**Hand-over note: rental firm, visit to their main yard**

They hire machines by the week to vegetable and fodder growers who can't find drivers. They want a driverless tractor: no cab, diesel-electric hybrid, 150 a year. Every hirer is a stranger to the machine, so it gets knocked, overloaded and hosed down, and the yard must mend it with hand tools between hires. It stands outdoors from frost to full sun.

What it has to do:
- 59 kW engine. Pull 12 kN at 6 km/h or faster, on diesel or on battery alone.
- Run 1.7 hours on battery alone in light barn and yard work.
- Lift 3.2 t at the lower link ends, from 250 mm or lower to 850 mm or higher.
- Hold its line within 100 mm.
- Stop if its radio link drops or anyone presses a stop button, and then stay put without power.

What it must fit:
- Their implements: ISO 730 category 2 (balls with 28.7 mm holes, 870 mm apart), 540 rpm take-off with a 35 mm six-spline shaft, and half-inch ISO 7241-A couplers.
- Their trailers: 33 mm drawbar hole, 400 mm behind the take-off's end, with 15 kN of tongue load.
- Growers' beds: 1.5 m track, with 380 mm free under the front axle for standing crop.
- Their transporter: at most 4.6 m long with the hitch, 2.1 m wide with the wheels straight, 1.9 m high and 4.2 t without fuel.

Price: the middle of the market. They compare it with an ordinary tractor plus a driver's wages, so cost counts, but a breakdown on hire costs them more.

We have the usual farm-machinery works: machine shop, plastics, paint, welding, sheet metal and assembly. Foundries, forges, moulders, gear cutters and the driveline, hydraulic and electronics trade all supply us.

## Design

**Full pull from either source**

The hard line in the brief is 12 kN on diesel or battery alone. On rear tyres of 680 mm radius that is 12 × 0.68 = 8.2 kN m at the wheels. I weigh two layouts. A series hybrid needs a generator and a traction motor, both sized for full work, and pays both machines' losses all day. A parallel one puts a single motor between engine and gearbox, with a clutch in front of it. Open the clutch and the motor drives alone; shut it and the engine drives, and can charge the battery through the same motor. I take the parallel one.

The transaxle is bought, with a power shuttle, five ranges, planetary final drives and wet brakes. In the ploughing range it gears down 7 × 4 × 1.7² = 81:1. A 200 N m motor then gives 200 × 81 × 0.9 = 14.6 kN m, against the 8.2 needed. At 2,300 rpm the tractor does 7.3 km/h, and 4.26:1 gives 540 rpm at the take-off.

Whatever length the motor has pushes the rear axle back, so I choose an axial-flux machine: 320 mm across, one stator between two rotor discs, inside a housing that takes 320 mm between engine and gearbox. The housing is sand-cast ductile iron because it shares the chassis load with the frame. At 150 a year a pattern pays; a die wouldn't.

Each rear half shaft is 42CrMo4. Its neck is 58 mm. With 3.4 t on the tyre at full lift, dry concrete grips with 0.7 × 33 × 0.68 = 15.7 kN m, and the neck sees 16T/πd³ = 410 MPa in shear. The inner spline and neck are therefore induction-hardened; 5 mm deep, as they must be, that leaves the core 410 × 24/29 = 339 MPa.

Four liquid-cooled modules of 88 V and 57 Ah hold 20 kWh. Over 1.7 hours that allows 11.8 kW on average, which is light work. Ploughing at 12 kN and 7.3 km/h takes 27 kW at the motor, so the battery then lasts about 0.7 hours at best. More modules would cost mass and hood height, so I accept that.

**Crop under the front axle**

An in-line driven axle puts its 200 mm differential case at hub height, 500 mm. With the steering cylinder's bracket reaching 146 mm below the axis, only 354 mm stays free. A portal axle with bevel gears down each kingpin lifts the beam to 630 mm. The bracket is then at 484 mm and the lowest point inboard of the wheel's hub, the knuckle's flange, at 418 mm. It costs two more bevel pairs a side, but it also brings the pinion level with the transaxle's lower output. The propeller shaft lies on the swing axis and needs no universal joints.

Front and rear must roll alike: 500/(3.4 × 6) against 680/(4 × 7) leaves the front wheels 0.9 percent ahead.

I estimate 1.6 t on this axle. Each wheel bends its axle tube with 8 kN × 585 mm on a section of 67.8 cm³, or 69 MPa at rest. Tubes, kingpin heads and knuckles are cored castings in ductile iron, machined only where they mate; the hubs are cast too, but turned all over.

One double-rod cylinder, 65/36 mm at 100 bar, steers with 23 kN. Standing on dry concrete, a wheel resists with about 0.7 × 7.9 kN × 155 mm = 0.86 kN m. That takes 10 kN straight ahead. At full lock the tie rod meets the inner arm at an effective 60 mm, and the need rises to about 19 kN. It still steers, with little to spare.

**3.2 tonnes behind, and a nose that wants to rise**

Two 80 mm cylinders at 190 bar turn a rockshaft, whose arms raise the lower links through lift rods. With the links level the load asks 16.5 kN m and the cylinders give 24.5. At the bottom it is 13.2 against 17.5, and at the top 10.6 against 17.9. If one link takes the whole load, half of the 16.5 kN m crosses the shaft's 52 mm neck at 300 MPa in shear, so the rockshaft is quenched and tempered. A link jammed at full pressure would bring 440 MPa and could twist it for good. So its splines and necks must be induction-hardened 5 mm deep: the core below then sees 440 × 21/26 = 355 MPa, under its 375 MPa yield in shear. A surge above 190 bar could use up that margin, so a sample must still be twisted to prove it.

The link ends are 1,095 mm behind the rear axle, so 3.2 t takes 3.2 × 1,095/2,500 = 1.4 t off the front. I put about 380 kg of flame-cut steel on and over the bolster, inside the nose, where it adds no length. About 0.2 t then stays on the front wheels at full load. That holds them down but steers badly, so above roughly 2 t the controller allows only the lowest range. The rear brakes can't help it steer, as both share one air line. A fifth of the tractor's weight, 0.74 t, should stay in front. So the nose must take removable weights that put 0.74 − 0.2 = 0.54 t more on the front axle, and a load sensor there must stop the lift below that fifth, as it will with a deeper implement of 3.2 t. With the weights on and nothing lifted, full lock on dry concrete needs 19 × (1.6 + 0.54)/1.6 = 25 kN, more than the cylinder's 23, so the controller must then turn the wheels only while they roll. The weights come off for the transporter, and the axle must be worked out again with them, jolts included.

The drawbar is 50 mm plate. The tongue load acts 700 mm behind the last bolt: 10.5 kN m on 128 × 50 mm of net section is 197 MPa.

**Frame and skin for careless hands**

Two laser-cut S355 rails, 20 mm thick, carry the front axle past the engine, so the engine block doesn't have to. Where they are shallowest, 182 mm, the axle's 16 kN at 330 mm bends the pair with 24 MPa. They double as the axle's swing stops. Above them a cage of 30 mm square tube carries battery, electronics and bodywork.

For the panels, pressed steel needs tools that 150 sets a year won't repay, and hand-laid glass laminate needs hours per panel. I form them from ASA sheet, 4 mm, or 5 mm for the flanks and front fenders, and trim them on the router. ASA grows more than metal: the hood's outer screws, 1,080 mm from its middle, move about 3 mm against their aluminium ribs over 40 K. Slots with 4 mm each way let them, up to about 50 K; the hood's heat in full sun must be measured. Eight M6 screws free a flank, and six more then free the side plate behind it with its cheek, fender and pod, so the yard can swap a broken side and mend it on the bench. The rear wheel comes off first, as the pod overlaps it, and on the left the filler neck too.

**Wires, hoses and stopping**

The battery case is sealed aluminium on rubber mounts, with fuse, contactors and service plug. Orange cables run to inverter, motor, converter and fan. One oil loop cools modules, inverter and stator. Hoses and leads follow the rails and cage, with slack at the axle pivot and hood hinge.

Five stop buttons, the radio stop and the safety relay share one circuit. When it opens, torque and fuel are cut and the air leaves the spring brake chambers, so the brakes come on without power. A two-antenna satellite receiver gives position and heading; four cameras watch all round.

**Building it**

Rails, bolster and posts come first, then the bolted driveline, the propeller shaft and the front axle. Hitch, tanks and cooling pack follow, then cage, battery and electronics deck. Bodywork, hood, nose and wheels go on last. The hood opens 35 degrees on gas springs, and a pull knob frees its lock if the 12 V supply is dead.

**Check against the brief**

- 59 kW: met by the bought engine.
- 12 kN at 6 km/h on either source: 7.3 km/h by calculation, before wheel slip and the tyres' squash, which may take 17 percent together; to be tested on soft ground, and geared faster if they take more.
- 1.7 hours on battery: to be tested; it holds only up to 11.8 kW on average with the modules run flat, so the usable charge must be worked out, also in frost.
- 3.2 t lift: the cylinders meet it over the whole stroke, but the front axle stays too light to carry it safely, even with travel limited to the lowest range. The front wheels stay down only while the load's centre is within about 150 mm of the link ends (1.6 × 2,500/3.2 = 1,250 mm behind the rear axle); a deeper implement of that mass needs more weight in front. Each rear tyre then carries about 3.4 t, which its supplier has yet to confirm.
- Link ends: met, 217 to 952 mm.
- Line within 100 mm: to be tested.
- Stopping and holding: provided for, to be tested.
- Implement, take-off, coupler and drawbar sizes: met, with 28.7 mm balls 870 mm apart, a 35 mm six-spline shaft, half-inch ISO 7241-A couplers and a 33 mm hole at 400 mm.
- 15 kN on the tongue: met at rest, 197 MPa against a yield of 335 for S355 this thick; jolts and fatigue are still to be worked out.
- Track: met, 1,510 mm.
- Crop clearance: 418 mm before the tyres squash; their loaded radius must show that 380 stays.
- Size: met, 4.15 m long, 1.89 m wide and 1.69 m high.
- Mass: 3.7 t estimated, so met if the scales agree.
- Outdoor use and yard repair: slots and screwed panels are there; a season on hire must prove them. Hosing down isn't shown: the deck's units and plugs need a jet-water test.
- Cost: not costed; suppliers' prices are needed first.

Weak spots remain. At full lock and full swing the front tyre clears fender and nose frame by an estimated 25 mm, which packed mud can fill, so both must make more room. The stabilisers pass the rear tyres by about 21 mm, less the loaded tyres' bulge; if that leaves too little, their pivots must move inboard. The grille slots open only 0.08 m², so at the fan's full 1.5 m³/s much of the air must come in under the nose and through the wheel arches. The pressure loss must be worked out and more slots cut if the fan can't overcome it; then cooling needs a hot-day test.

The model that follows still lacks the nose weights, the axle's load sensor and the hardened rockshaft. The tractor can't go out on hire until the weights and sensor are fitted and tried, the steering with them, and the rockshaft is hardened and proved.

design.py (build123d, millimetres) builds the pieces and their assembly, and ends with product, the parts list, where each made piece names the folder of its shop programs. Its other words: bodies: what moves as one, the first standing still; joins: how the copies of a body hold; joints: a tree, each at 0 in the pose drawn; stops: copies that meet at the end of a range; loops: pins that close a linkage; couples: gears, screws, belts and cables; rolls: how it runs on the floor; cables: drawn only; order: each copy with the way it comes from, and how far; show: about six seconds of the product at work; along: threaded on before the wire is fixed; yearly: how many are made in a year; spec: the ratings, loads, sizes and flows of such a product; drives: what moves each axis; tools: tool points with their payload; tolerances: datums, sizes and fits that matter, by piece. Part 1 of 8:

FILE: design.py
"""Driverless hybrid tractor. x points to its left, y rearward from the front axle, z up."""

import math
from collections import namedtuple
from functools import cache

from build123d import *


# ---------------------------------------------------------------- main sizes
WHEELBASE, TRACK = 2500, 1510
FRONT_R, REAR_R = 500, 680
SIDES = (1, -1)  # left, right
LEAD_IN = 1

# Tyres: radius, width, rim seat radius, lugs a side, lug depth, lug sweep in degrees, drop at the shoulder
FRONT_TYRE = (FRONT_R, 330, 279, 18, 42, 21, 22)
REAR_TYRE = (REAR_R, 380, 432, 22, 44, 18, 44)
RIM_FLANGE, RIM_WALL, RIM_WELL = 24, 5, 22
FRONT_RIM_W, REAR_RIM_W = 290, 330

# ---------------------------------------------------------------- bodywork
SKIN, DEEP_SKIN, SKIN_R = 4, 5, 14
SEAM_X, SEAM_GAP, WAIST_Z, HOOD_EDGE_Z, CROWN = 376, 4, 1370, 1408, 20
# Along the hood: y, height of the seam, half width at the waist
HOOD_ROWS = [(-110, 1418, 396), (135, 1498, 412), (340, 1549, 434), (570, 1594, 455), (820, 1631, 470), (1080, 1657, 481), (1350, 1669, 488),
             (1650, 1660, 491), (1950, 1632, 490), (2280, 1584, 480), (2550, 1534, 458), (2780, 1484, 430)]
NOSE_Y, NOSE_BOW, NOSE_RAKE = -62, 104, 0.98
TAIL_Y, TAIL_RAKE = 2740, 0.8
ANTENNA_AT = [(85, 1505.5, 16.5), (2440, 1577, -11)]  # y, z, slope
FLANK_OUTLINE = [(34, 1404), (1100, 1404), (1228, 1275), (1335, 1147), (1525, 935), (1990, 950), (2114, 1308), (2520, 1462), (2690, 1462), (2630, 1540), (2630, 1700), (325, 1700)]
FLANK_WINDOW = [(1600, 984), (1530, 1166), (1603, 1237), (1875, 1323), (2043, 1281), (1950, 984)]
FLANK_FLAT = ((484, 1500, 1330), (484, 2000, 1330), (464, 1500, 940))
FLANK_LEG = ((487, 1260, 1400), (466, 1620, 950), (456, 1224, 1275))
LIP_R = 10
FLANK_LIP = ((487, 1260, 1420), (412, 60, 1414), (467, 1260, 1408))

# Faceted panels: each block is a list of flat facets, each facet three of its corners
PANEL_X, BACK_T, GLUE = 407, 5, 0.1
CHEEK_FRONT = ((430, 100, 1340), (430, -172, 1104), (407, -176, 1106))  # it runs beside the nose's frame
CHEEK_BLOCKS = [
    [((470, 542, 1348), (497, 675, 1225), (470, 45, 1178)), ((470, 542, 1350), (430, 100, 1340), (407, 542, 1364)),
     ((450, 126, 1315), (425, 96, 1342), (464, -60, 1180)), ((407, 675, 1231), (407, 45, 1181), (497, 675, 1235)),
     ((497, 860, 1225), (470, 860, 1348), (407, 900, 1225)), CHEEK_FRONT],
    [((495, 700, 1230), (450, 760, 1394), (455, 1200, 1290)), ((450, 700, 1394), (450, 1100, 1394), (407, 700, 1398)),
     ((450, 700, 1394), (466, 540, 1340), (407, 670, 1394)), ((480, 560, 1230), (460, 560, 1340), (407, 520, 1230)),
     ((407, 700, 1232), (407, 1290, 1166), (495, 700, 1236)), ((450, 1092, 1400), (450, 1316, 1147), (407, 1104, 1400))],
    [((472, 40, 1180), (470, -120, 1075), (462, 60, 1260)), ((452, 126, 1312), (428, 104, 1340), (466, -122, 1126)),
     ((430, -168, 1101), (444, -136, 1060), (407, -174, 1101)), ((444, -146, 1059), (466, -108, 1064), (407, -146, 1052)),
     ((470, -108, 1062), (470, 30, 1186), (407, -104, 1062)), ((460, 150, 1290), (460, 60, 1300), (407, 150, 1310)), CHEEK_FRONT],
]
CHEEK_POCKETS = [[(858, 1380), (1092, 1380), (1146, 1318), (905, 1324)], [(915, 1262), (1165, 1244), (1225, 1196), (905, 1228)]]
FENDER_FACETS = [((810, 226, 1164), (497, 675, 1218), (470, 45, 1169)), ((497, 675, 1218), (810, 650, 1187), (450, 1290, 1150)),
                 ((815, 202, 1100), (815, 642, 1076), (800, 226, 1166)), ((812, 719, 1100), (812, 861, 906), (816, 700, 1000)),
                 ((810, 168, 1110), (810, 196, 1164), (468, 10, 1120)), ((810, 719, 1150), (810, 861, 906), (450, 1230, 1150)),
                 ((810, 861, 906), (450, 1300, 1030), (560, 1060, 800)), ((815, 150, 1040), (815, 770, 850), (407, -30, 1040))]
FENDER_OUTLINE = [(-34, 1126), (202, 1122), (642, 1076), (780, 883), (1060, 792), (1420, 792), (1420, 1260), (26, 1260), (26, 1176)]
POD_BLOCKS = [
    [((506, 2015, 906), (506, 1440, 914), (528, 1700, 750)), ((528, 1870, 750), (528, 1545, 750), (511, 1700, 628)),
     ((506, 2015, 906), (506, 1440, 914), (407, 1440, 924)), ((506, 2015, 906), (511, 1830, 628), (407, 2035, 906)),
     ((511, 1830, 628), (511, 1600, 630), (407, 1600, 620)), ((506, 1430, 914), (528, 1220, 765), (407, 1410, 914)),
     ((528, 1230, 750), (511, 1230, 628), (407, 1210, 750))],
    [((530, 1560, 745), (552, 1200, 738), (496, 1300, 465)), ((540, 1500, 742), (552, 1200, 738), (515, 1300, 768)),
     ((515, 1640, 640), (496, 1390, 468), (407, 1665, 640)), ((530, 1560, 745), (515, 1625, 630), (407, 1620, 745)),
     ((496, 1390, 466), (496, 1230, 460), (407, 1230, 450)), ((552, 1160, 738), (496, 1200, 462), (407, 1130, 738)),
     ((515, 1500, 760), (515, 1200, 752), (407, 1200, 765))],
]
LOUVRES, LOUVRE_PITCH, LOUVRE_W, LOUVRE_TOP, LOUVRE_FOOT = 6, 38, 16, (1955, 878), (1832, 768)
WING_FACETS = [((860, 2680, 1555), (860, 2925, 1555), (700, 2680, 1555)), ((860, 2925, 1555), (700, 2925, 1555), (890, 3020, 1478)),
               ((860, 2680, 1555), (700, 2640, 1550), (880, 2254, 1459)), ((700, 2611, 1548), (560, 2123, 1364), (880, 2254, 1459)),
               ((700, 2611, 1555), (700, 2925, 1555), (490, 2611, 1492)), ((880, 2254, 1459), (560, 2123, 1364), (900, 2160, 1360)),
               ((860, 2680, 1555), (860, 2925, 1555), (886, 2254, 1459))]
WING_OUTLINE = [(496, 2052), (908, 2164), (896, 2490), (882, 2760), (880, 3018), (700, 3018), (496, 2700)]

# The nose: a shield that leans forward up to its knee, then a plate that leans back
SHIELD_T, SHIELD_KNEE, SHIELD_LEAN, SHIELD_HALF, SHIELD_WING = 4, (-263, 1010), 14, 275, 15
GRILLE_LEAN, GRILLE_TOP_Z = 43, 1400
NOSE_TUBE, NOSE_TUBE_X, NOSE_FOOT_Z, NOSE_CORNER_Z = 32, 389, 524, 604
RIB_W, RIB_PITCH, RIB_EDGE = 25, 62.5, 4
# From the middle outward: y of the knee, top z, foot z
RIBS = [(-316, 1362, 978), (-313, 1278, 862), (-311, 1400, 978), (-304, 1278, 862), (-290, 1400, 978)]
RIB_KNEE_Z, RIB_LEAN = 1142, 43
STRIP_T, LONG_STRIP, SHORT_STRIP = 15, (640, 948), (712, 828)
LAMP_D = 70

# ---------------------------------------------------------------- wheels
HUB_PCD, HUB_PILOT, HUB_BOLTS, HUB_FACE, DISC_T = 275, 221, 8, 20, 12  # 8 x M20 on 275, ISO 5711
COVER_T = 3
# The outer face of each cover as (radius, z), and its windows: count, from radius, to radius, width of a spoke
FRONT_COVER = [(0, 128), (30, 128), (44, 113), (78, 113), (100, 154), (152, 154), (163, 140), (216, 140), (229, 156), (287, 156)]
REAR_COVER = [(0, 146), (62, 146), (84, 120), (172, 120), (204, 178), (282, 178), (297, 158), (406, 158), (419, 176), (440, 176)]
FRONT_WINDOWS, REAR_WINDOWS = (18, 171, 208, 16), (14, 308, 397, 52)
FRONT_POST_R, REAR_POST_R, COVER_POSTS, POST_TURN = 128, 243, 4, 22.5
CLEAT_T, CLEAT_ANGLE = 5, 14  # each post of a front cover carries three screws

# ---------------------------------------------------------------- frame and body cage
RAIL_X, RAIL_T, RAIL_TOP, RAIL_FOOT, RAIL_FRONT, RAIL_END = 235, 20, 900, 640, -160, 2230
RAIL_OUT = RAIL_X + RAIL_T
BOLSTER_Z, BOLSTER_T, BOLSTER_END = 765, 20, 330
WEIGHT_T, FRONT_WEIGHT_Y, TOP_WEIGHT_Y, TOP_WEIGHTS = 100, (-150, 325), (-175, 122), 2
TUBE, TUBE_WALL, TUBE_BEND, CAGE_X, SILL_Z, SILL_FRONT = 30, 3, 90, 390, 1145, -60
SILL_TOP, SILL_FOOT, CAGE_OUT = SILL_Z + TUBE / 2, SILL_Z - TUBE / 2, CAGE_X + TUBE / 2
HOOP_Y, HOOP_TOP, TAIL_HOOP_TOP = (520, 1180, 2060, 2600), 1530, 1450
POST_Y, POST_T, POST_REACH, CAGE_BOLT_X = (700, 1120, 2130), 8, 58, 120
WING_ARM_Y, WING_STRUT_Y, STAY_Y, STAY_TUBE = 2720, 2260, (340, 580), 20
SHELF_T, SHELF_Z, SHORT_SHELF, LONG_SHELF = 6, 700, (775, 1045), (1181, 2009)
FORMER_T, SIDE_PLATE_T, DECK_T, TAIL_T, LATCH_T, WING_PAD_T = 4, 2, 5, 5, 5, 6
HOOD_RIB_X, HOOD_RIB_T, HOOD_RIB_H, HOOD_PIVOT, HOOD_OPEN = 300, 5, 60, (2660, 1432), 35
BATTEN_T, BATTEN_H, BATTEN_SCREWS, SLIDE = 6, 32, range(300, 2461, 360), 4  # SLIDE: room each way in a slot, for the plastic to grow with heat
STRUT_X, STRUT_FOOT, STRUT_HEAD = 328, (2110, 1200), (2430, 1450)  # the gas springs lose leverage as the hood shuts, so that its weight keeps it down
LATCH_Y, LATCH_Z, LATCH_STROKE = 478, 1506, 14

# ---------------------------------------------------------------- front axle: a portal axle with bevel-geared kingpins
AXLE_Z, SWING, KINGPIN_X, KINGPIN_LEAN = 630, 8, 600, 6
DIFF_R, DIFF_HALF, TRUNNION_D, PIVOT_Y, PIVOT_T, BUSH_WALL, THRUST = 100, 130, 80, (-143, 213), 40, 5, 3
PIVOT_HALF, PIVOT_FOOT, PIVOT_BOLT_X = 75, 58, 55
AXLE_TUBE_D, AXLE_TUBE_END, AXLE_FLANGE_T, CORE_D, SPIGOT_D = 104, 494, 18, 86, 92
HEAD_D, HEAD_FOOT, HEAD_TOP, HEAD_FLANGE_D, HEAD_PCD = 124, 78, 206, 156, 130
KNUCKLE_D, KNUCKLE_TOP, KNUCKLE_FACE, KNUCKLE_FLANGE_D, KNUCKLE_PCD = 134, 74, 100, 164, 130
ARM_T, ARM_TIP, ARM_POST_H, TOP_ARM_TOP = 25, (-40, 165), 100, 244
ARM_BOLTS, ARM_BORE, ARM_FOOT = [(86, -20), (86, 20), (34, -78), (34, 78)], 134, (14, 104)
ARM_DOWELS, DOWEL_D, DOWEL_L, DOWEL_IN, ARM_PAD = [(80, -48), (80, 48)], 20, 60, 17, 97
BALL_Z, BALL_D, ROD_Z, ROD_BALL_X, STEER_STROKE = 44, 32, 535, 318, 87.5  # the wheels lock at 40 and 30 degrees, on one centre
STUD_BALL, STUD_NECK, STUD_SHANK = 44, 26, 25
STEER_BORE, STEER_ROD_D, STEER_HALF, BRACKET_T = 65, 36, 148, 25
HUB_D, HUB_IN, HUB_OUT, HUB_FLANGE_D, HUB_FLANGE_T = 134, 34, 100, 320, 20
CARRIER_PILOT, CARRIER_PCD, CARRIER_DOWEL, CARRIER_SLOT = (166, 4), 200, (10, 24), (12, 10.2)  # the slot: length, width
BEVEL_NEAR, BEVEL_FAR, GEAR_FLOOR, HALF_SHAFT_D = 22, 37, 5, 30
SNOUT_D, TUBE_SNOUT, SPINDLE_SNOUT = 76, 28, 36  # beyond their spigots, axle tube and spindle hold each bearing right behind its mitre gear
HUB_RATIO, FRONT_DIFF_RATIO = 6, 3.4

# Bearings and seals: bore, outside, width
B30205, B22206, B7209, B32008, B32013, B32014, B32015, B32016 = (25, 52, 16.25), (30, 62, 20), (45, 85, 19), (40, 68, 19), (65, 100, 23), (70, 110, 25), (75, 115, 25), (80, 125, 29)
ROLLER_FIT, BALL_FIT = 0.03, 0.015  # interference of their seats
SHIM = 1  # DIN 988 rings, picked at assembly to set each pair of bearings
BUSH_FIT, BUSH_CLOSES = 0.09, 0.08  # a bush's interference, and what its bore loses by it
SHAFT_SEAL, MOTOR_SEAL, HUB_SEAL, AXLE_SEAL = (30, 52, 7), (40, 62, 8), (80, 110, 12), (95, 130, 13)
# Involute splines: module, teeth
SIDE_SPLINE, SMALL_SPLINE, BIG_SPLINE, AXLE_SPLINE, HUB_SPLINE = (1.5, 18), (2, 17), (3, 20), (3, 22), (3, 28)

# ---------------------------------------------------------------- driveline
CRANK_Z, ENGINE_FACE = 900, 1130
SAE3_PILOT, SAE3_PCD, SAE3_D = 409.6, 428.6, 451  # SAE 3 flywheel housing
ADAPTER_T, HOUSING_END, HOUSING_D, HOUSING_BORE, HOUSING_FLANGE_D, HOUSING_PCD, ADAPTER_PCD = 25, 320, 354, 328, 412, 390, 380
MOTOR_D, MOTOR_MID, STATOR_W, AIR_GAP, MAGNET_T, ROTOR_T, ROTOR_D = 320, 242, 60, 1, 6, 12, 264
MOTOR_FLANGE_D, MOTOR_PCD, TIE_PCD, CUP_BORE, SHIELD_IN, SHIELD_OUT = 364, 346, 302, 280, 64, 92
SLOTS, POLES, TOOTH_R, COIL_T, STATOR_PLATE_T, STATOR_BORE = 12, 10, (76, 122), 7, 5, 90
PHASE_ANGLES, WATER_ANGLES, CLUTCH_LEAD = (-134, -106, -74), (150, -90), (-60, 110)  # the coolant enters low and leaves at the top
JACKET_PILOT, PHASE_SOCKET_D, CLUTCH_COIL_D = (314, 4), 22, 124
GEARBOX_FACE, CASE_TOP, CASE_FOOT, CASE_END, HITCH_X = ENGINE_FACE + HOUSING_END, 1060, 445, 2780, 215
FINAL_RATIO, CROWN_RATIO, STAGE_RATIO, PTO_RATIO = 7, 4, 1.7, 4.26
LAYSHAFT, TONE_R, TONE_TEETH, SENSOR_GAP = (70, 775), 200, 48, 1.5  # layshaft: x, z
TRUMPET_L, TRUMPET_FLANGE_D, TRUMPET_FLANGE_T, TRUMPET_PCD = 450, 330, 24, 290
PTO_Z, PTO_END, PINION_END, OUTPUT_END, GUARD_D = 700, 3040, 320, 1470, 70

# ---------------------------------------------------------------- hitch, ISO 730 category 2
HITCH_T, LINK_PIVOT, ROCK_PIVOT, LINK_X = 20, (2815, 490), (2820, 1130), 295
LINK_L, LINK_T, LINK_H, LINK_SPAN, LINK_LIFT_AT, STABILISER_AT, PIVOT_BAR_D = 780, 20, 144, 870, 385, 685, 50
STABILISER_PIVOT_X = 430  # inboard of its end, so that it sways clear of the tyre
LIFT_X = 364  # on the line from the link's pivot to its end, so that the load doesn't twist it
LINK_BALL, PIVOT_BALL, EYE_WALL, BALL_EYE_W = (56, 45, 28.7), (80, 58, PIVOT_BAR_D + 0.3), 10, 28  # balls: sphere, width, bore
LIFT_ARM_L, LIFT_ARM_T, RAM_AT, RAM_LAG, ROCKSHAFT_D, ROCKSHAFT_PLAY, PIN_D = 260, 38, 130, 22, 70, 0.08, 28
LIFT_RANGE, SWAY, RAM_BORE, RAM_ROD_D = (-32, 57), 9.5, 80, 40  # the link ends go from under 230 to over 950, and 125 to each side
TOP_PIVOT, TOP_LINK_L, TOP_PIN_D, TOP_LINK_REST = (2880, 960), 680, 25.4, -28  # the rest lies below all that a coupled implement asks of the link
DRAWBAR_T, DRAWBAR_W, DRAWBAR_HOLE, DRAWBAR_REACH = 50, 150, 33, 400

# ---------------------------------------------------------------- energy and cooling
PACK_W, PACK_Y, PACK_FOOT, PACK_H, PACK_T, PACK_LIP, GASKET_T = 670, (1310, 1990), 1140, 260, 3, 28, 3
RIM_T, LID_T, LID_GAP = 8, 4, 2  # shoulder screws hold the lid where it squeezes the foam by a third
MODULE, MOUNT_H, MOUNT_Y = (150, 500, 220), 25, (1370, 1650, 1930)
TANK, TANK_WALL, TANK_NECK = (136, 740, 400), 6, (-324, 60, 60)  # neck: y, diameter, height
FILLER_RISE, FILLER_D, FILLER_L, FILLER_ELBOW, UNION_Y, UNION_D = 40, 44, 236, 44, -333, 25  # the filler is on the left
TANK_R, STRAP_OUT, STARTER = 16, 46, (129, 197, 203)  # the starter battery is a JIS B20
COOLER_Y, COOLER_PLATE_T, RADIATOR, PLENUM = 215, 6, (580, 80, 480), 26
BOARD, BOX = (150, 100, 1.6), (190, 140, 60)


# ================================================================ shared features
def sin(degrees):
    return math.sin(math.radians(degrees))


def cos(degrees):
    return math.cos(math.radians(degrees))


def tan(degrees):
    return math.tan(math.radians(degrees))


def facet_plane(corners, inside, inset=0):
    """The plane of a facet, facing away from a point inside, and set in by inset."""
    a, b, c = map(Vector, corners)
    out = (b - a).cross(c - a).normalized()
    out = -out if out.dot(Vector(inside) - a) > 0 else out
    return Plane(a - out * inset, z_dir=out)


def middle(facets):
    corners = [Vector(p) for facet in facets for p in facet]
    return sum(corners, Vector()) / len(corners)


def faceted(facets, inset):
    """A convex block between flat facets, set in from them, with rounded edges."""
    with BuildPart() as block:
        with Locations(middle(facets)):
            Box(1100, 2000, 1100)
        for facet in facets:
            split(bisect_by=facet_plane(facet, middle(facets), SKIN_R), keep=Keep.BOTTOM)
        offset(amount=SKIN_R - inset, kind=Kind.ARC)
    return block.part


def corner_edges(corners, radii, closed):
    """Straight legs between corners, joined by arcs of the given radii."""
    arcs = []
    for k, (b, r) in enumerate(zip(corners, radii)):
        back, on = (corners[k - 1] - b).normalized(), (corners[(k + 1) % len(corners)] - b).normalized()
        half = back.get_angle(on) / 2 if r and (closed or 0 < k < len(corners) - 1) else 90
        arcs.append((b + back * (r / tan(half)), b + (back + on).normalized() * (r / sin(half) - r), b + on * (r / tan(half))) if half < 89.99 else (b, None, b))
    edges = []
    for this, after in zip(arcs, arcs[1:] + arcs[:1] * closed):
        edges += [Edge.make_three_point_arc(*this)] if this[1] is not None else []
        edges += [Edge.make_line(this[2], after[0])] if (this[2] - after[0]).length > 1e-6 else []
    return edges


def outline(points, radius=0, plane=Plane.XY):
    """A polygon on a plane; radius rounds its corners, all alike or each by its own."""
    corners = [Vector(p) for p in points]
    face = Face(Wire(corner_edges(corners, radius if isinstance(radius, list) else [radius] * len(corners), True)))
    return Sketch([plane * (face if face.normal_at().Z > 0 else -face)])


def spun(points):
    """A half section of (radius, z) points, to revolve about Z."""
    return outline(points, plane=Plane.XZ)


def mirrored(part):
    """The right-hand piece of a left-hand one."""
    with BuildPart() as other:
        add(part)
        mirror(about=Plane.YZ, mode=Mode.REPLACE)
    return other.part


def strip(points, thickness, radius, plane=Plane.XY):
    """The section of a bent sheet: points run along one face, the metal lies to their left, radius is inside the bends."""
    near = [Vector(p) for p in points]
    ways = [(b - a).normalized() for a, b in zip(near, near[1:])]
    lefts = [Vector(-w.Y, w.X) for w in ways]
    far = [p + (a + b) * (thickness / (1 + a.dot(b))) for p, a, b in zip(near, [lefts[0], *lefts], [*lefts, lefts[-1]])]
    inside = [a.cross(b).Z > 0 for a, b in zip(ways, ways[1:])]
    radii = lambda side: [0, *(radius + thickness * (left == side) for left in inside), 0]
    return outline(near + far[::-1], radii(True) + radii(False)[::-1], plane)


def ring(radius, count, start=0):
    """Points evenly spaced on a circle."""
    return [(radius * cos(start + 360 * k / count), radius * sin(start + 360 * k / count)) for k in range(count)]


def at(point, axis=(0, 0, 1), x=None):
    """The place of a piece whose own Z points along axis."""
    axis = Vector(axis).normalized()
    x = Vector(x or ((0, 1, 0) if abs(axis.X) > 0.9 else (1, 0, 0)))
    return Plane(Vector(point), x_dir=x - axis * x.dot(axis), z_dir=axis).location


X, Y, Z = Vector(1, 0, 0), Vector(0, 1, 0), Vector(0, 0, 1)
UP, DOWN = (Align.CENTER, Align.CENTER, Align.MIN), (Align.CENTER, Align.CENTER, Align.MAX)
FLIP, CUT = Rot(180, 0, 0), Mode.SUBTRACT


def rods(d, z0, z1, spots=((0, 0),), place=Location()):
    """Cylinders along Z from z0 to z1: bosses to add, or holes to take away."""
    return [Solid.make_cylinder(d / 2, abs(z1 - z0), Plane(place * Pos(x, y, min(z0, z1)))) for x, y in spots]


def block(x, y, z, radius=0):
    """A box between two values on each axis, its edges rounded."""
    box = Solid.make_box(x[1] - x[0], y[1] - y[0], z[1] - z[0], Plane((x[0], y[0], z[0])))
    return box.fillet(radius, box.edges()) if radius else box


def bar(d, start, end):
    """A cylinder from one point to another."""
    way = Vector(end) - Vector(start)
    return Solid.make_cylinder(d / 2, way.length, Plane(start, z_dir=way))


def bore_mouth(d, z, way=1, place=Location()):
    """The lead-in chamfer of a bore whose mouth is at z and looks along way."""
    return Solid.make_cone(d / 2 - 1, d / 2 + LEAD_IN, LEAD_IN + 1, Plane(place * at((0, 0, z - way * (LEAD_IN + 1)), Z * way)))


def stepped(outside, bore=None, edge=0.8):
    """The half section of a turned piece. outside and bore list (diameter, from z, to z) upward; the corners that stand out are chamfered by edge."""
    corners = [(d / 2, z) for d, z0, z1 in outside for z in (z0, z1)]
    corners += [(d / 2, z) for d, z0, z1 in (bore or [(0, outside[0][1], outside[-1][2])])[::-1] for z in (z1, z0)]
    corners, points = [Vector(p) for p in corners], []
    for a, b, c in zip(corners[-1:] + corners, corners, corners[1:] + corners[:1]):
        broken = edge and b.X > 0 and (b - a).cross(c - b).Z > 0 and min((b - a).length, (c - b).length) > 2.2 * edge
        points += [b + (a - b).normalized() * edge, b + (c - b).normalized() * edge] if broken else [b]
    return spun(points)


def turned(outside, bore=None, edge=0.8):
    with BuildPart() as piece:
        revolve(stepped(outside, bore, edge), Axis.Z)
    return piece.part


def spline_points(module, teeth, play=0):
    """The corners of an involute spline of 20 degrees; play widens it for a hub, whose teeth stop short of the hob's root fillet."""
    pitch = module * teeth / 2
    base, root, tip = pitch * cos(20), pitch - (0.9 if play else 1.25) * module, pitch + module
    roll = lambda r: math.tan(math.acos(min(base / r, 1))) - math.acos(min(base / r, 1))
    half = lambda r: math.pi / 2 / teeth + roll(pitch) - roll(r) + play / r
    flank = [*((r, half(r)) for r in (root, base, pitch, pitch + module / 2)), (tip + play, half(tip))]
    tooth = [(r, -a) for r, a in flank] + flank[::-1]
    return [(r * math.cos(a + 2 * math.pi * k / teeth), r * math.sin(a + 2 * math.pi * k / teeth)) for k in range(teeth) for r, a in tooth]


def spline_d(spline):
    """Tip and root diameter."""
    return spline[0] * (spline[1] + 2), spline[0] * (spline[1] - 2.5)


def spline_hole(spline, z0, z1):
    return Solid.extrude(outline(spline_points(*spline, 0.15), plane=Plane.XY.offset(z0)).face(), Z * (z1 - z0))


def spline_gaps(spline, z0, z1):
    """What the hob takes from a shaft."""
    gaps = Face(Wire.make_circle(spline_d(spline)[0] / 2 + 2), [outline(spline_points(*spline)).wire()])
    return Solid.extrude(Pos(0, 0, z0) * gaps, Z * (z1 - z0))


def box_section(size=TUBE, wall=TUBE_WALL):
    with BuildSketch() as section:
        RectangleRounded(size, size, wall + 1)
        RectangleRounded(size - 2 * wall, size - 2 * wall, 1, mode=CUT)
    return section.sketch


def bearing_ring(size, outer, tapered=True):
    """The inner ring with its rolling elements, or the outer ring; a taper's large end is at z = 0."""
    r0, r1, w = size[0] / 2, size[1] / 2, size[2]
    at_depth = lambda share: r0 + share * (r1 - r0)
    race = [(0.8, 0), (0.62, 0.85), (0.4, 0.85), (0.4, 1)] if tapered else [(0.5, 0), (0.5, 0.25), (0.75, 0.4), (0.75, 0.6), (0.5, 0.75), (0.5, 1)]
    race = [(at_depth(r) + 0.04 * outer, z * w + 0.04 * outer * (z == 0.85)) for r, z in race]
    with BuildPart() as piece:
        revolve(spun([(r1 if outer else r0, 0), *race, (r1 if outer else r0, w)]), Axis.Z)
    return piece.part


def lip_seal(size):
    r0, r1, w = size[0] / 2, size[1] / 2, size[2]
    with BuildPart() as seal:
        revolve(spun([(r1, 0), (r1, w), (r0 + 3, w), (r0 + 0.05, 0.35 * w), (r0 + 2, 0.15 * w), (r0 + 5, w - 2.5), (r1 - 2.5, w - 2.5), (r1 - 2.5, 0)]), Axis.Z)
    return seal.part


# ---------------------------------------------------------------- screws
Screws = namedtuple("Screws", "standard d length grip places")
HEX, CAP, BUTTON, TAPPING = "ISO4017", "ISO4762", "ISO7380", "TAPPING"
PITCH = {3: 0.5, 4: 0.7, 5: 0.8, 6: 1, 8: 1.25, 10: 1.5, 12: 1.75, 16: 2, 20: 2.5, 24: 3}
CLEAR = {3: 3.4, 4: 4.5, 4.8: 5.5, 5: 5.5, 6: 6.6, 8: 9, 10: 11, 12: 13.5, 16: 17.5, 20: 22}
HEXAGON = {3: (5.5, 2, 2.4), 4: (7, 2.8, 3.2), 6: (10, 4, 5.2), 8: (13, 5.3, 6.8), 10: (16, 6.4, 8.4), 12: (18, 7.5, 10.8), 16: (24, 10, 14.8), 20: (30, 12.5, 18), 24: (36, 15, 21.5)}  # flats, head, nut
CAP_HEAD = {3: (5.5, 2.5), 4: (7, 3), 5: (8.5, 4), 6: (10, 5), 8: (13, 6), 10: (16, 8), 12: (18, 10), 16: (24, 14)}  # head, key
ROUND_HEAD = {4.8: (9.5, 3.7, 3), 5: (9.5, 2.75, 3), 6: (10.5, 3.3, 4), 8: (14, 4.4, 5)}  # head, height, key
M6_WASHER, RIVET_NUT, SEALED_NUT = (12, 6.4, 1.6), (9, 10), (7, 13)  # rivet nuts M6 and M5: hole, length when set
SHOULDER_THREAD = {5: 9.5, 6: 11, 8: 13}  # ISO 7379
AT, SCREWS = {}, {}  # the places of each piece's copies, left before right; each set of screws


def hexagon(flats, z0, z1):
    return Solid.extrude(outline(ring(flats / 2 / cos(30), 6), plane=Plane.XY.offset(z0)).face(), Z * (z1 - z0))


@cache
def make_screw(standard, d, length):
    with BuildPart() as screw:
        Cylinder(d / 2, length, align=DOWN)
        if standard == HEX:
            add(hexagon(HEXAGON[d][0], 0, HEXAGON[d][1]))
        elif standard == CAP:
            Cylinder(CAP_HEAD[d][0] / 2, d, align=UP)
            add(hexagon(CAP_HEAD[d][1], d / 2, d), mode=CUT)
        else:
            head, height, key = ROUND_HEAD[d]
            revolve(spun([(0, 0), (head / 2, 0), (head / 2, 0.25 * height), (0.33 * head, height), (0, height)]), Axis.Z)
            add(hexagon(key, 0.35 * height, height), mode=CUT)
    return screw.part


@cache
def make_nut(d):
    with BuildPart() as nut:
        add(hexagon(HEXAGON[d][0], 0, HEXAGON[d][2]))
        Hole(d / 2)
    return nut.part


def seats(screws, piece):
    """Where a set of screws stands on a piece's first copy, in that piece's own frame."""
    places = SCREWS[screws].places
    return [AT[piece][0].inverse() * place for place in places[:len(places) // len(AT[piece])]]


def clear_holes(piece, *sets):
    return [hole for name in sets for seat in seats(name, piece) for hole in rods(CLEAR[SCREWS[name].d], 0.5, -SCREWS[name].grip - 0.5, place=seat)]


def tapped_holes(piece, *sets):
    """Threads reach one and a half pitches past the screws' tips, their core holes four."""
    holes = []
    for name in sets:
        _, d, length, grip, _ = SCREWS[name]
        for seat in seats(name, piece):
            holes += rods(d, 0.5 - grip, -length - 1.5 * PITCH[d], place=seat) + rods(round(d - PITCH[d] + 0.001, 1), -length, -length - 4 * PITCH[d], place=seat)
    return holes


def blind_threads(d, mouth, end, spots, place=Location()):
    """Threads along Z from mouth to end, their core holes two and a half pitches deeper."""
    floor = end + math.copysign(2.5 * PITCH[d], end - mouth)
    return rods(d, mouth, end, spots, place) + rods(round(d - PITCH[d] + 0.001, 1), end, floor, spots, place)


def pattern(places, spots, z=0, flip=False):
    """Screw seats at spots on each of some places."""
    return [place * Pos(x, y, z) * (FLIP if flip else Location()) for place in places for x, y in spots]


def grid(width, length):
    return [(sx * width / 2, sy * length / 2) for sy in SIDES for sx in SIDES]


def both_sides(place):
    """A place on the left, and the same turned round onto the right."""
    y = place.position.Y
    return [place, Pos(0, y) * Rot(0, 0, 180) * Pos(0, -y) * place]


def side_plates(x, thickness):
    """Places for a plate drawn in the tractor's y and z, with its inner face at x."""
    return [at((x, 0, 0), X, Y), at((-x - thickness, 0, 0), X, Y)]


def cross_plates(y, thickness):
    """Places for a plate drawn in the tractor's x and z, with its front face at y."""
    return [at((0, y + thickness, 0), -Y, X), at((0, y, 0), Y, -X)]


def sideways(x, spots):
    """Seats for screws that go in from both sides, at (y, z) spots."""
    return [at((s * x, y, z), s * X) for s in SIDES for y, z in spots]


# ================================================================ bodywork
SHELF_X, SHELF_TOP = RAIL_OUT + SHELF_T + TANK[0] / 2, SHELF_Z + SHELF_T
TANK_AT = [Pos(s * SHELF_X, sum(LONG_SHELF) / 2, SHELF_TOP) for s in SIDES]
TANK_HEADS = [p * Pos(0, TANK_NECK[0], TANK[2] + TANK_NECK[2]) for p in TANK_AT]
FILLER_AT = TANK_HEADS[0] * at((0, 0, FILLER_ELBOW), (cos(FILLER_RISE), 0, sin(FILLER_RISE)), Y)


def filler_slot(x0, x1):
    """The opening for the filler neck in a wall between x0 and x1, in the tractor's y and z."""
    root, width = FILLER_AT.position, FILLER_D + 6
    with BuildSketch() as slot:
        with Locations((root.Y, root.Z + ((x0 + x1) / 2 - root.X) * tan(FILLER_RISE))):
            SlotOverall(width / cos(FILLER_RISE) + (x1 - x0) * tan(FILLER_RISE), width, rotation=90)
    return slot.sketch


@cache
def hood_body(inset):
    """The crowned band between the two seams, with its raked, bowed nose and its tail."""
    half = SEAM_X + 30
    with BuildPart() as hood:
        for y, seam, _ in HOOD_ROWS:
            top = seam + CROWN - inset * 1.01
            edge = top - CROWN * (half / SEAM_X) ** 2
            with BuildSketch(Plane.XZ.offset(-y)):
                with BuildLine():
                    ThreePointArc((-half, edge), (0, top), (half, edge))
                    Polyline((half, edge), (half, HOOD_EDGE_Z - 60), (-half, HOOD_EDGE_Z - 60), (-half, edge))
                make_face()
        loft()
        tip, bow = NOSE_Y - 20 * NOSE_RAKE + inset * math.hypot(1, NOSE_RAKE) * 0.97, NOSE_BOW * 1.45
        with BuildSketch(Plane.XY.offset(HOOD_EDGE_Z - 20)):
            with BuildLine():
                ThreePointArc((-1.2 * SEAM_X, tip + bow), (0, tip), (1.2 * SEAM_X, tip + bow))
                Polyline((1.2 * SEAM_X, tip + bow), (1.2 * SEAM_X, 3000), (-1.2 * SEAM_X, 3000), (-1.2 * SEAM_X, tip + bow))
            make_face()
        extrude(amount=500, dir=(0, NOSE_RAKE, 1), mode=Mode.INTERSECT)
        tail = ((0, TAIL_Y, HOOD_EDGE_Z), (100, TAIL_Y, HOOD_EDGE_Z), (0, TAIL_Y - 100 * TAIL_RAKE, HOOD_EDGE_Z + 100))
        split(bisect_by=facet_plane(tail, (0, 0, 0), inset), keep=Keep.BOTTOM)
        brows = [e for e in hood.edges() if abs(e.center().X) < 1 and e.center().Z > HOOD_EDGE_Z]
        fillet(brows, SKIN_R + 6 - inset)
        for seat in ANTENNA_SEATS:
            boss = [(0, -20), (74, -20), (74, -5 - inset), (54, -inset), (0, -inset)]
            add(seat * Solid.revolve(outline(boss, plane=Plane.XZ).face(), 360, Axis.Z))
    return hood.part


ANTENNA_SEATS = [Pos(0, y, z) * Rot(slope, 0, 0) for y, z, slope in ANTENNA_AT]


@cache
def make_top_shell():
    with BuildPart() as shell:
        add(hood_body(0))
        add(hood_body(SKIN), mode=CUT)
        with Locations((0, WHEELBASE / 2, HOOD_EDGE_Z)):
            Box(2 * SEAM_X - SEAM_GAP, 4000, 400, align=(Align.CENTER, Align.CENTER, Align.MIN), mode=Mode.INTERSECT)
        with Locations(*ANTENNA_SEATS):
            Cylinder(8.25, 30, mode=CUT)
    return shell.part


def flank_section(y, seam, side, inset):
    """From inside the seam, over the shoulder and down the side."""
    out, drop = side - SEAM_X, seam - WAIST_Z
    shoulder = [(-0.3, 0.045), (0, 0), (0.45, -0.17), (0.8, -0.48), (1, -1)]
    points = [Vector(SEAM_X + u * max(out, 60 * (u < 0)), y, seam + v * drop) for u, v in shoulder] + [Vector(side + 2, y, WAIST_Z - 60), Vector(side + 2, y, WAIST_Z - 130)]
    line = Edge.make_spline(points)
    inward = [line.tangent_at(k / 10).cross(Vector(0, -inset, 0)) for k in range(11)]
    curve = Edge.make_spline([line.position_at(k / 10) + inward[k] for k in range(11)], parameters=list(range(11)))
    top, foot, back = curve @ 0, curve @ 1, SEAM_X - 60
    corners = [foot, (foot.X, y, 880), (back, y, 880), (back, y, top.Z + 5), top]
    return Face(Wire([curve, *(Edge.make_line(a, b) for a, b in zip(corners, corners[1:]))]))


@cache
def flank_body(inset):
    inside = (0, 1500, 1700)
    with BuildPart() as recess:
        with Locations((480, 700, 1150)):
            Box(180, 2000, 700)
        split(bisect_by=facet_plane(FLANK_LEG, inside, inset), keep=Keep.TOP)
        split(bisect_by=facet_plane(FLANK_LIP, inside, inset), keep=Keep.TOP)
    with BuildPart() as flank:
        loft([flank_section(*row, inset) for row in HOOD_ROWS])
        split(bisect_by=facet_plane(FLANK_FLAT, inside, inset), keep=Keep.BOTTOM)
        add(recess.part, mode=CUT)
        lip = flank.faces().filter_by(facet_plane(FLANK_LIP, inside, inset))[0]
        fillet(lip.edges().filter_by(GeomType.BSPLINE), LIP_R - 0.8 * inset)
    return flank.part


FLANK_BASE = Plane.YZ.offset(SEAM_X + SEAM_GAP / 2)
PANEL_BASE = Plane.YZ.offset(PANEL_X + BACK_T + GLUE)


def flank_trim(filler=False):
    trim = outline(FLANK_OUTLINE, 10) - outline(FLANK_WINDOW, 12)
    return trim - filler_slot(458, 486) if filler else trim


def flank_skin(filler):
    with BuildPart() as flank:
        add(flank_body(0))
        add(flank_body(DEEP_SKIN), mode=CUT)
        extrude(FLANK_BASE * flank_trim(filler), 200, dir=(1, 0, 0), mode=Mode.INTERSECT)
    return flank.part


@cache
def make_left_flank():
    return flank_skin(True)


@cache
def panel_body(name, inset):
    with BuildPart() as body:
        for facets in {"cheek": CHEEK_BLOCKS, "pod": POD_BLOCKS, "fender": [FENDER_FACETS], "wing": [WING_FACETS]}[name]:
            add(faceted(facets, inset))
    return body.part


def formed_panel(name, base, trim, wall=SKIN):
    """The skin of a faceted body, as far as it stands over its trim line."""
    with BuildPart() as panel:
        add(panel_body(name, 0))
        add(panel_body(name, wall), mode=CUT)
        extrude(base * trim, 500, dir=base.z_dir, mode=Mode.INTERSECT)
    return panel.part


def cheek_trim():
    with BuildSketch() as trim:
        with Locations((600, 1200)):
            Rectangle(2000, 600)
        add([outline(pocket, 11) for pocket in CHEEK_POCKETS], mode=CUT)
    return trim.sketch


def pod_trim():
    top, foot = Vector(LOUVRE_TOP), Vector(LOUVRE_FOOT)
    with BuildSketch() as trim:
        with Locations((1600, 700)):
            Rectangle(1200, 700)
        for k in range(LOUVRES):
            step = Vector(-k * LOUVRE_PITCH, 0)
            SlotCenterPoint((top + foot) / 2 + step, top + step, LOUVRE_W, mode=CUT)
    return trim.sketch


def fender_trim():
    return outline(FENDER_OUTLINE, 16)


def wing_trim():
    return outline(WING_OUTLINE, 12)


WING_BASE = Plane.XY.offset(1310)


def on_cheek(y, z):
    plane = facet_plane(CHEEK_BLOCKS[0][0], middle(CHEEK_BLOCKS[0]))
    return at(plane.intersect(Axis((0, y, z), X)), plane.z_dir)


CHEEK_STOP, CHEEK_RELEASE = on_cheek(290, 1268), on_cheek(410, 1280)  # on the left only
CHEEK_LEADS = [tuple(Plane.YZ.offset(PANEL_X).intersect(Axis(p)))[1:] for p in (CHEEK_STOP, CHEEK_RELEASE)]


@cache
def cheek_skin():
    return formed_panel("cheek", PANEL_BASE, cheek_trim())


@cache
def make_left_cheek():
    with BuildPart() as cheek:
        add(cheek_skin())
        add(rods(22.5, 1, -SKIN - 1, place=CHEEK_STOP) + rods(16.5, 1, -SKIN - 1, place=CHEEK_RELEASE), mode=CUT)
    return cheek.part


@cache
def make_left_front_fender():
    return formed_panel("fender", PANEL_BASE, fender_trim(), DEEP_SKIN)


@cache
def make_left_pod():
    return formed_panel("pod", PANEL_BASE, pod_trim())


@cache
def make_left_rear_fender():
    with BuildPart() as wing:
        add(formed_panel("wing", WING_BASE, wing_trim()))
        add([hole for seat in AT["Wing washer"][:3] for hole in rods(CLEAR[6], 1, -SKIN - 1, place=seat)] + rods(22.5, 1, -SKIN - 1, place=STOP_AT), mode=CUT)
    return wing.part


def make_right_flank():
    return mirrored(flank_skin(False))


def make_right_cheek():
    return mirrored(cheek_skin())


def make_right_front_fender():
    return mirrored(make_left_front_fender())


def make_right_pod():
    return mirrored(make_left_pod())


def make_right_rear_fender():
    return mirrored(make_left_rear_fender())


# ---------------------------------------------------------------- nose
SHIELD = Plane((0, *SHIELD_KNEE), x_dir=X, z_dir=(0, -cos(SHIELD_LEAN), -sin(SHIELD_LEAN)))
GRILLE = Plane((0, *SHIELD_KNEE), x_dir=X, z_dir=(0, -cos(GRILLE_LEAN), sin(GRILLE_LEAN)))
WING_AT = [Pos(s * SHIELD_HALF, 0, 0) * Rot(0, s * SHIELD_WING, 0) for s in SIDES]
WING_W = (NOSE_TUBE_X - SHIELD_HALF) / cos(SHIELD_WING)
WING_RISE = sin(SHIELD_WING) / tan(SHIELD_LEAN + GRILLE_LEAN)
KNEE_GAP, GRILLE_T = 4, 3
RIB_ROWS = [(k * RIB_PITCH, abs(k)) for k in range(-4, 5)]
LAMP_X, LAMP_PITCH, LAMP_FLOOR, LAMP_FLOOR_T = 318, 140, 1158, 38
LAMP_BOX_W, LAMP_WALL, LAMP_Z = 80, 6, 46
NOSE_STAY_T = 8


def down_shield(z):
    return (z - SHIELD_KNEE[1]) / cos(SHIELD_LEAN)


def up_grille(z):
    return (z - SHIELD_KNEE[1]) / cos(GRILLE_LEAN)


def shield_y(z):
    return SHIELD_KNEE[0] - (z - SHIELD_KNEE[1]) * tan(SHIELD_LEAN)


def grille_y(z):
    return SHIELD_KNEE[0] + (z - SHIELD_KNEE[1]) * tan(GRILLE_LEAN)


def rib_screws(kind):
    """Two screws from behind, along the grille plate."""
    return [up_grille(1070), up_grille(RIBS[kind][1] - 60)]


LAMP_SCREWS = [(x, up_grille(LAMP_FLOOR + k * LAMP_PITCH - 24)) for k in (0, 1) for x in (284, 326)]


@cache
def make_nose_shield():
    foot, corner, r = down_shield(NOSE_FOOT_Z), down_shield(NOSE_CORNER_Z), NOSE_TUBE / 2 + 0.08
    tip = (SHIELD_HALF + 120 * cos(SHIELD_WING), -120 * sin(SHIELD_WING))
    chamfer_way = Vector(WING_W, corner - foot).normalized()
    edge = Vector(0, foot) + Vector(-chamfer_way.Y, chamfer_way.X) * r
    on_edge = lambda u: edge.Y + (u - edge.X) * chamfer_way.Y / chamfer_way.X
    with BuildPart() as shield:
        section = strip([tip, (SHIELD_HALF, 0), (-SHIELD_HALF, 0), (-tip[0], tip[1])], SHIELD_T, 6, Plane.XZ.offset(-40))
        extrude(section, 40 - foot - r, dir=-Y)
        for s, wing in zip(SIDES, WING_AT):
            keep = [(4, on_edge(4) + 4), (30, on_edge(30)), (WING_W - r - 28, on_edge(WING_W - r - 28)), (WING_W - r, on_edge(WING_W - r) + 30),
                    (WING_W - r, -40), (WING_W - r - 9, WING_RISE * (WING_W - r - 9) - KNEE_GAP), (12, -KNEE_GAP), (4, -KNEE_GAP)]
            scrap = [*keep, (4, 50), (130, 50), (130, foot), (4, foot)]
            extrude(wing * outline([(s * u, v) for u, v in scrap]), 20, both=True, mode=CUT)
        with BuildSketch():
            with Locations((0, 30 - KNEE_GAP)):
                Rectangle(2 * SHIELD_HALF + 20, 60)
            with Locations(*((s * (SHIELD_HALF - 13), foot) for s in SIDES)):
                Rectangle(40, 2 * (on_edge(4) + 4 - foot))
            with Locations(*((s * 95, foot + r) for s in SIDES)):
                RectangleRounded(100, 56, 6)
        extrude(amount=20, both=True, mode=CUT)
    return shield.part


@cache
def make_grille_plate():
    half, top = NOSE_TUBE_X - NOSE_TUBE / 2 - 0.4, up_grille(GRILLE_TOP_Z)
    rise = (half - SHIELD_HALF) * tan(SHIELD_WING) / sin(SHIELD_LEAN + GRILLE_LEAN) + KNEE_GAP
    edge = [(SHIELD_HALF, KNEE_GAP), (half - 9, rise), (half, rise + 50), (half, top)]
    with BuildPart() as plate:
        with BuildSketch():
            add(outline(edge + [(-x, y) for x, y in edge[::-1]]))
            for k in range(-4, 4):
                with Locations(((k + 0.5) * RIB_PITCH, 250)), GridLocations(0, 145, 1, 3):
                    SlotOverall(128, 28, rotation=90, mode=CUT)
            with Locations(*((s * LAMP_X, up_grille(LAMP_FLOOR + k * LAMP_PITCH + 43)) for s in SIDES for k in (0, 1))):
                RectangleRounded(LAMP_BOX_W + 2 * LAMP_WALL + 4, up_grille(SHIELD_KNEE[1] + 104), 2, mode=CUT)
            with Locations(*((x, y) for x, kind in RIB_ROWS for y in rib_screws(kind)), *((s * x, y) for s in SIDES for x, y in LAMP_SCREWS)):
                Circle(2.75, mode=CUT)
            with Locations((0, up_grille(1384))):
                Circle(7, mode=CUT)
                with GridLocations(124, 0, 2, 1):
                    Circle(2.25, mode=CUT)
        extrude(amount=-GRILLE_T)
    return plate.part


def nose_frame_path():
    """The corners of the edge frame's middle line, from its left top round to its right top."""
    back = -SHIELD_T / 2
    wing = lambda u, v: (SHIELD.location * WING_AT[0] * Pos(u, v, back)).position
    low, high = wing(WING_W, down_shield(NOSE_CORNER_Z)), wing(WING_W, 0)
    behind = lambda p: GRILLE.to_local_coords(p).Z + GRILLE_T / 2
    knee = low + (high - low) * (behind(low) / (behind(low) - behind(high)))
    left = [knee + GRILLE.y_dir * ((GRILLE_TOP_Z - 10 - knee.Z) / cos(GRILLE_LEAN)), knee, low, wing(0, down_shield(NOSE_FOOT_Z))]
    return left + [Vector(-p.X, p.Y, p.Z) for p in left[::-1]]


def bent_tube(corners, radius, section):
    """A tube along straight legs with bends of one radius."""
    with BuildPart() as tube:
        path = Wire(corner_edges(corners, [radius] * len(corners), False))
        sweep(at(corners[0], corners[1] - corners[0]) * section, path, transition=Transition.ROUND)
    return tube.part


@cache
def make_nose_frame():
    return bent_tube(nose_frame_path(), 2 * NOSE_TUBE, Circle(NOSE_TUBE / 2) - Circle(NOSE_TUBE / 2 - 3))


def make_rib(kind):
    """Lies in XY, where x is the tractor's y and y its z."""
    knee, top, foot = RIBS[kind]
    front = [(shield_y(foot) - (STRIP_T if foot < 900 else 30), foot + 6), (knee, RIB_KNEE_Z), (knee + (top - RIB_KNEE_Z) * tan(RIB_LEAN), top)]
    with BuildPart() as rib:
        side = outline([(shield_y(foot), foot), *front, (grille_y(top), top), SHIELD_KNEE], [6, 6, 60, 30, 6, 6.5])
        extrude(side, RIB_W / 2, both=True)
        fillet(rib.faces().filter_by(Plane.XY).edges(), RIB_EDGE)
        for along in rib_screws(kind):
            seat = GRILLE.from_local_coords((0, along, 0))
            add(rods(3.8, 0, 22, place=at((seat.Y, seat.Z, 0), (GRILLE.z_dir.Y, GRILLE.z_dir.Z, 0))), mode=CUT)
    return rib.part


def make_middle_rib():
    return make_rib(0)


def make_inner_low_rib():
    return make_rib(1)


def make_inner_tall_rib():
    return make_rib(2)


def make_outer_low_rib():
    return make_rib(3)


def make_outer_tall_rib():
    return make_rib(4)


def shield_strip(span):
    with BuildPart() as bar:
        with BuildSketch():
            RectangleRounded(RIB_W, (span[1] - span[0]) / cos(SHIELD_LEAN), 6)
        extrude(amount=STRIP_T)
        fillet(bar.faces().sort_by(Axis.Z)[-1].edges(), RIB_EDGE)
    return bar.part


def make_long_strip():
    return shield_strip(LONG_STRIP)


def make_short_strip():
    return shield_strip(SHORT_STRIP)


LAMP_BACK = grille_y(LAMP_FLOOR + LAMP_Z) + 42

@cache
def make_left_lamp_housing():
    """A sill and an outer jamb before the grille plate, and a pocket for the lamp that reaches through it."""
    inner, outer, foot = 4 * RIB_PITCH + RIB_W / 2 + 0.5, NOSE_TUBE_X - NOSE_TUBE / 2 - 1, LAMP_FLOOR - LAMP_FLOOR_T
    back, height = grille_y(foot), LAMP_PITCH - 0.5
    jamb, top = LAMP_X + LAMP_BOX_W / 2, LAMP_FLOOR + 2 * LAMP_Z - 2
    mouth = lambda start: outline([(start, LAMP_FLOOR), (jamb, LAMP_FLOOR), (jamb, LAMP_FLOOR + 150), (start, LAMP_FLOOR + 150)], 18, Plane.XZ.offset(-LAMP_BACK))
    with BuildPart() as pocket:
        add(block((jamb - LAMP_BOX_W - LAMP_WALL, jamb + LAMP_WALL), (back, LAMP_BACK + LAMP_WALL), (LAMP_FLOOR - LAMP_WALL, top)))
        extrude(mouth(jamb - LAMP_BOX_W), 400, dir=-Y, mode=CUT)
        split(bisect_by=GRILLE, keep=Keep.BOTTOM)
    with BuildPart() as housing:
        plan = outline([(inner, back), (inner, back - 122), (outer - 14, back - 50), (outer, back - 30), (outer, back)], plane=Plane.XY.offset(foot))
        extrude(plan, height / cos(GRILLE_LEAN), dir=GRILLE.y_dir)
        chamfer(housing.edges().group_by(Axis.Z)[0].filter_by(Axis.X, reverse=True).filter_by(Axis.Y, reverse=True), 12)
        extrude(Pos(0, 30) * mouth(inner - 30), 400, dir=-Y, mode=CUT)
        add(pocket.part)
        add(block((inner, outer), (back - 109, LAMP_BACK + LAMP_WALL), (foot, foot + height)), mode=Mode.INTERSECT)
        add(rods(8.5, -1, LAMP_WALL + 1, place=at((LAMP_X, LAMP_BACK, LAMP_FLOOR + LAMP_Z), Y)), mode=CUT)
        add(rods(4, 0, 20, LAMP_SCREWS[:2], GRILLE.location), mode=CUT)
    return housing.part


def make_right_lamp_housing():
    return mirrored(make_left_lamp_housing())


def make_lamp():
    with BuildPart() as lamp:
        revolve(spun([(0, -20), (4, -20), (4, 0), (26, 0), (LAMP_D / 2, 22), (LAMP_D / 2, 46), (31, 46), (31, 42), (0, 42)]), Axis.Z)
        with Locations((0, 0, 40), *((x, y, 40) for x, y in ring(19, 6))):
            Sphere(8)
    return lamp.part
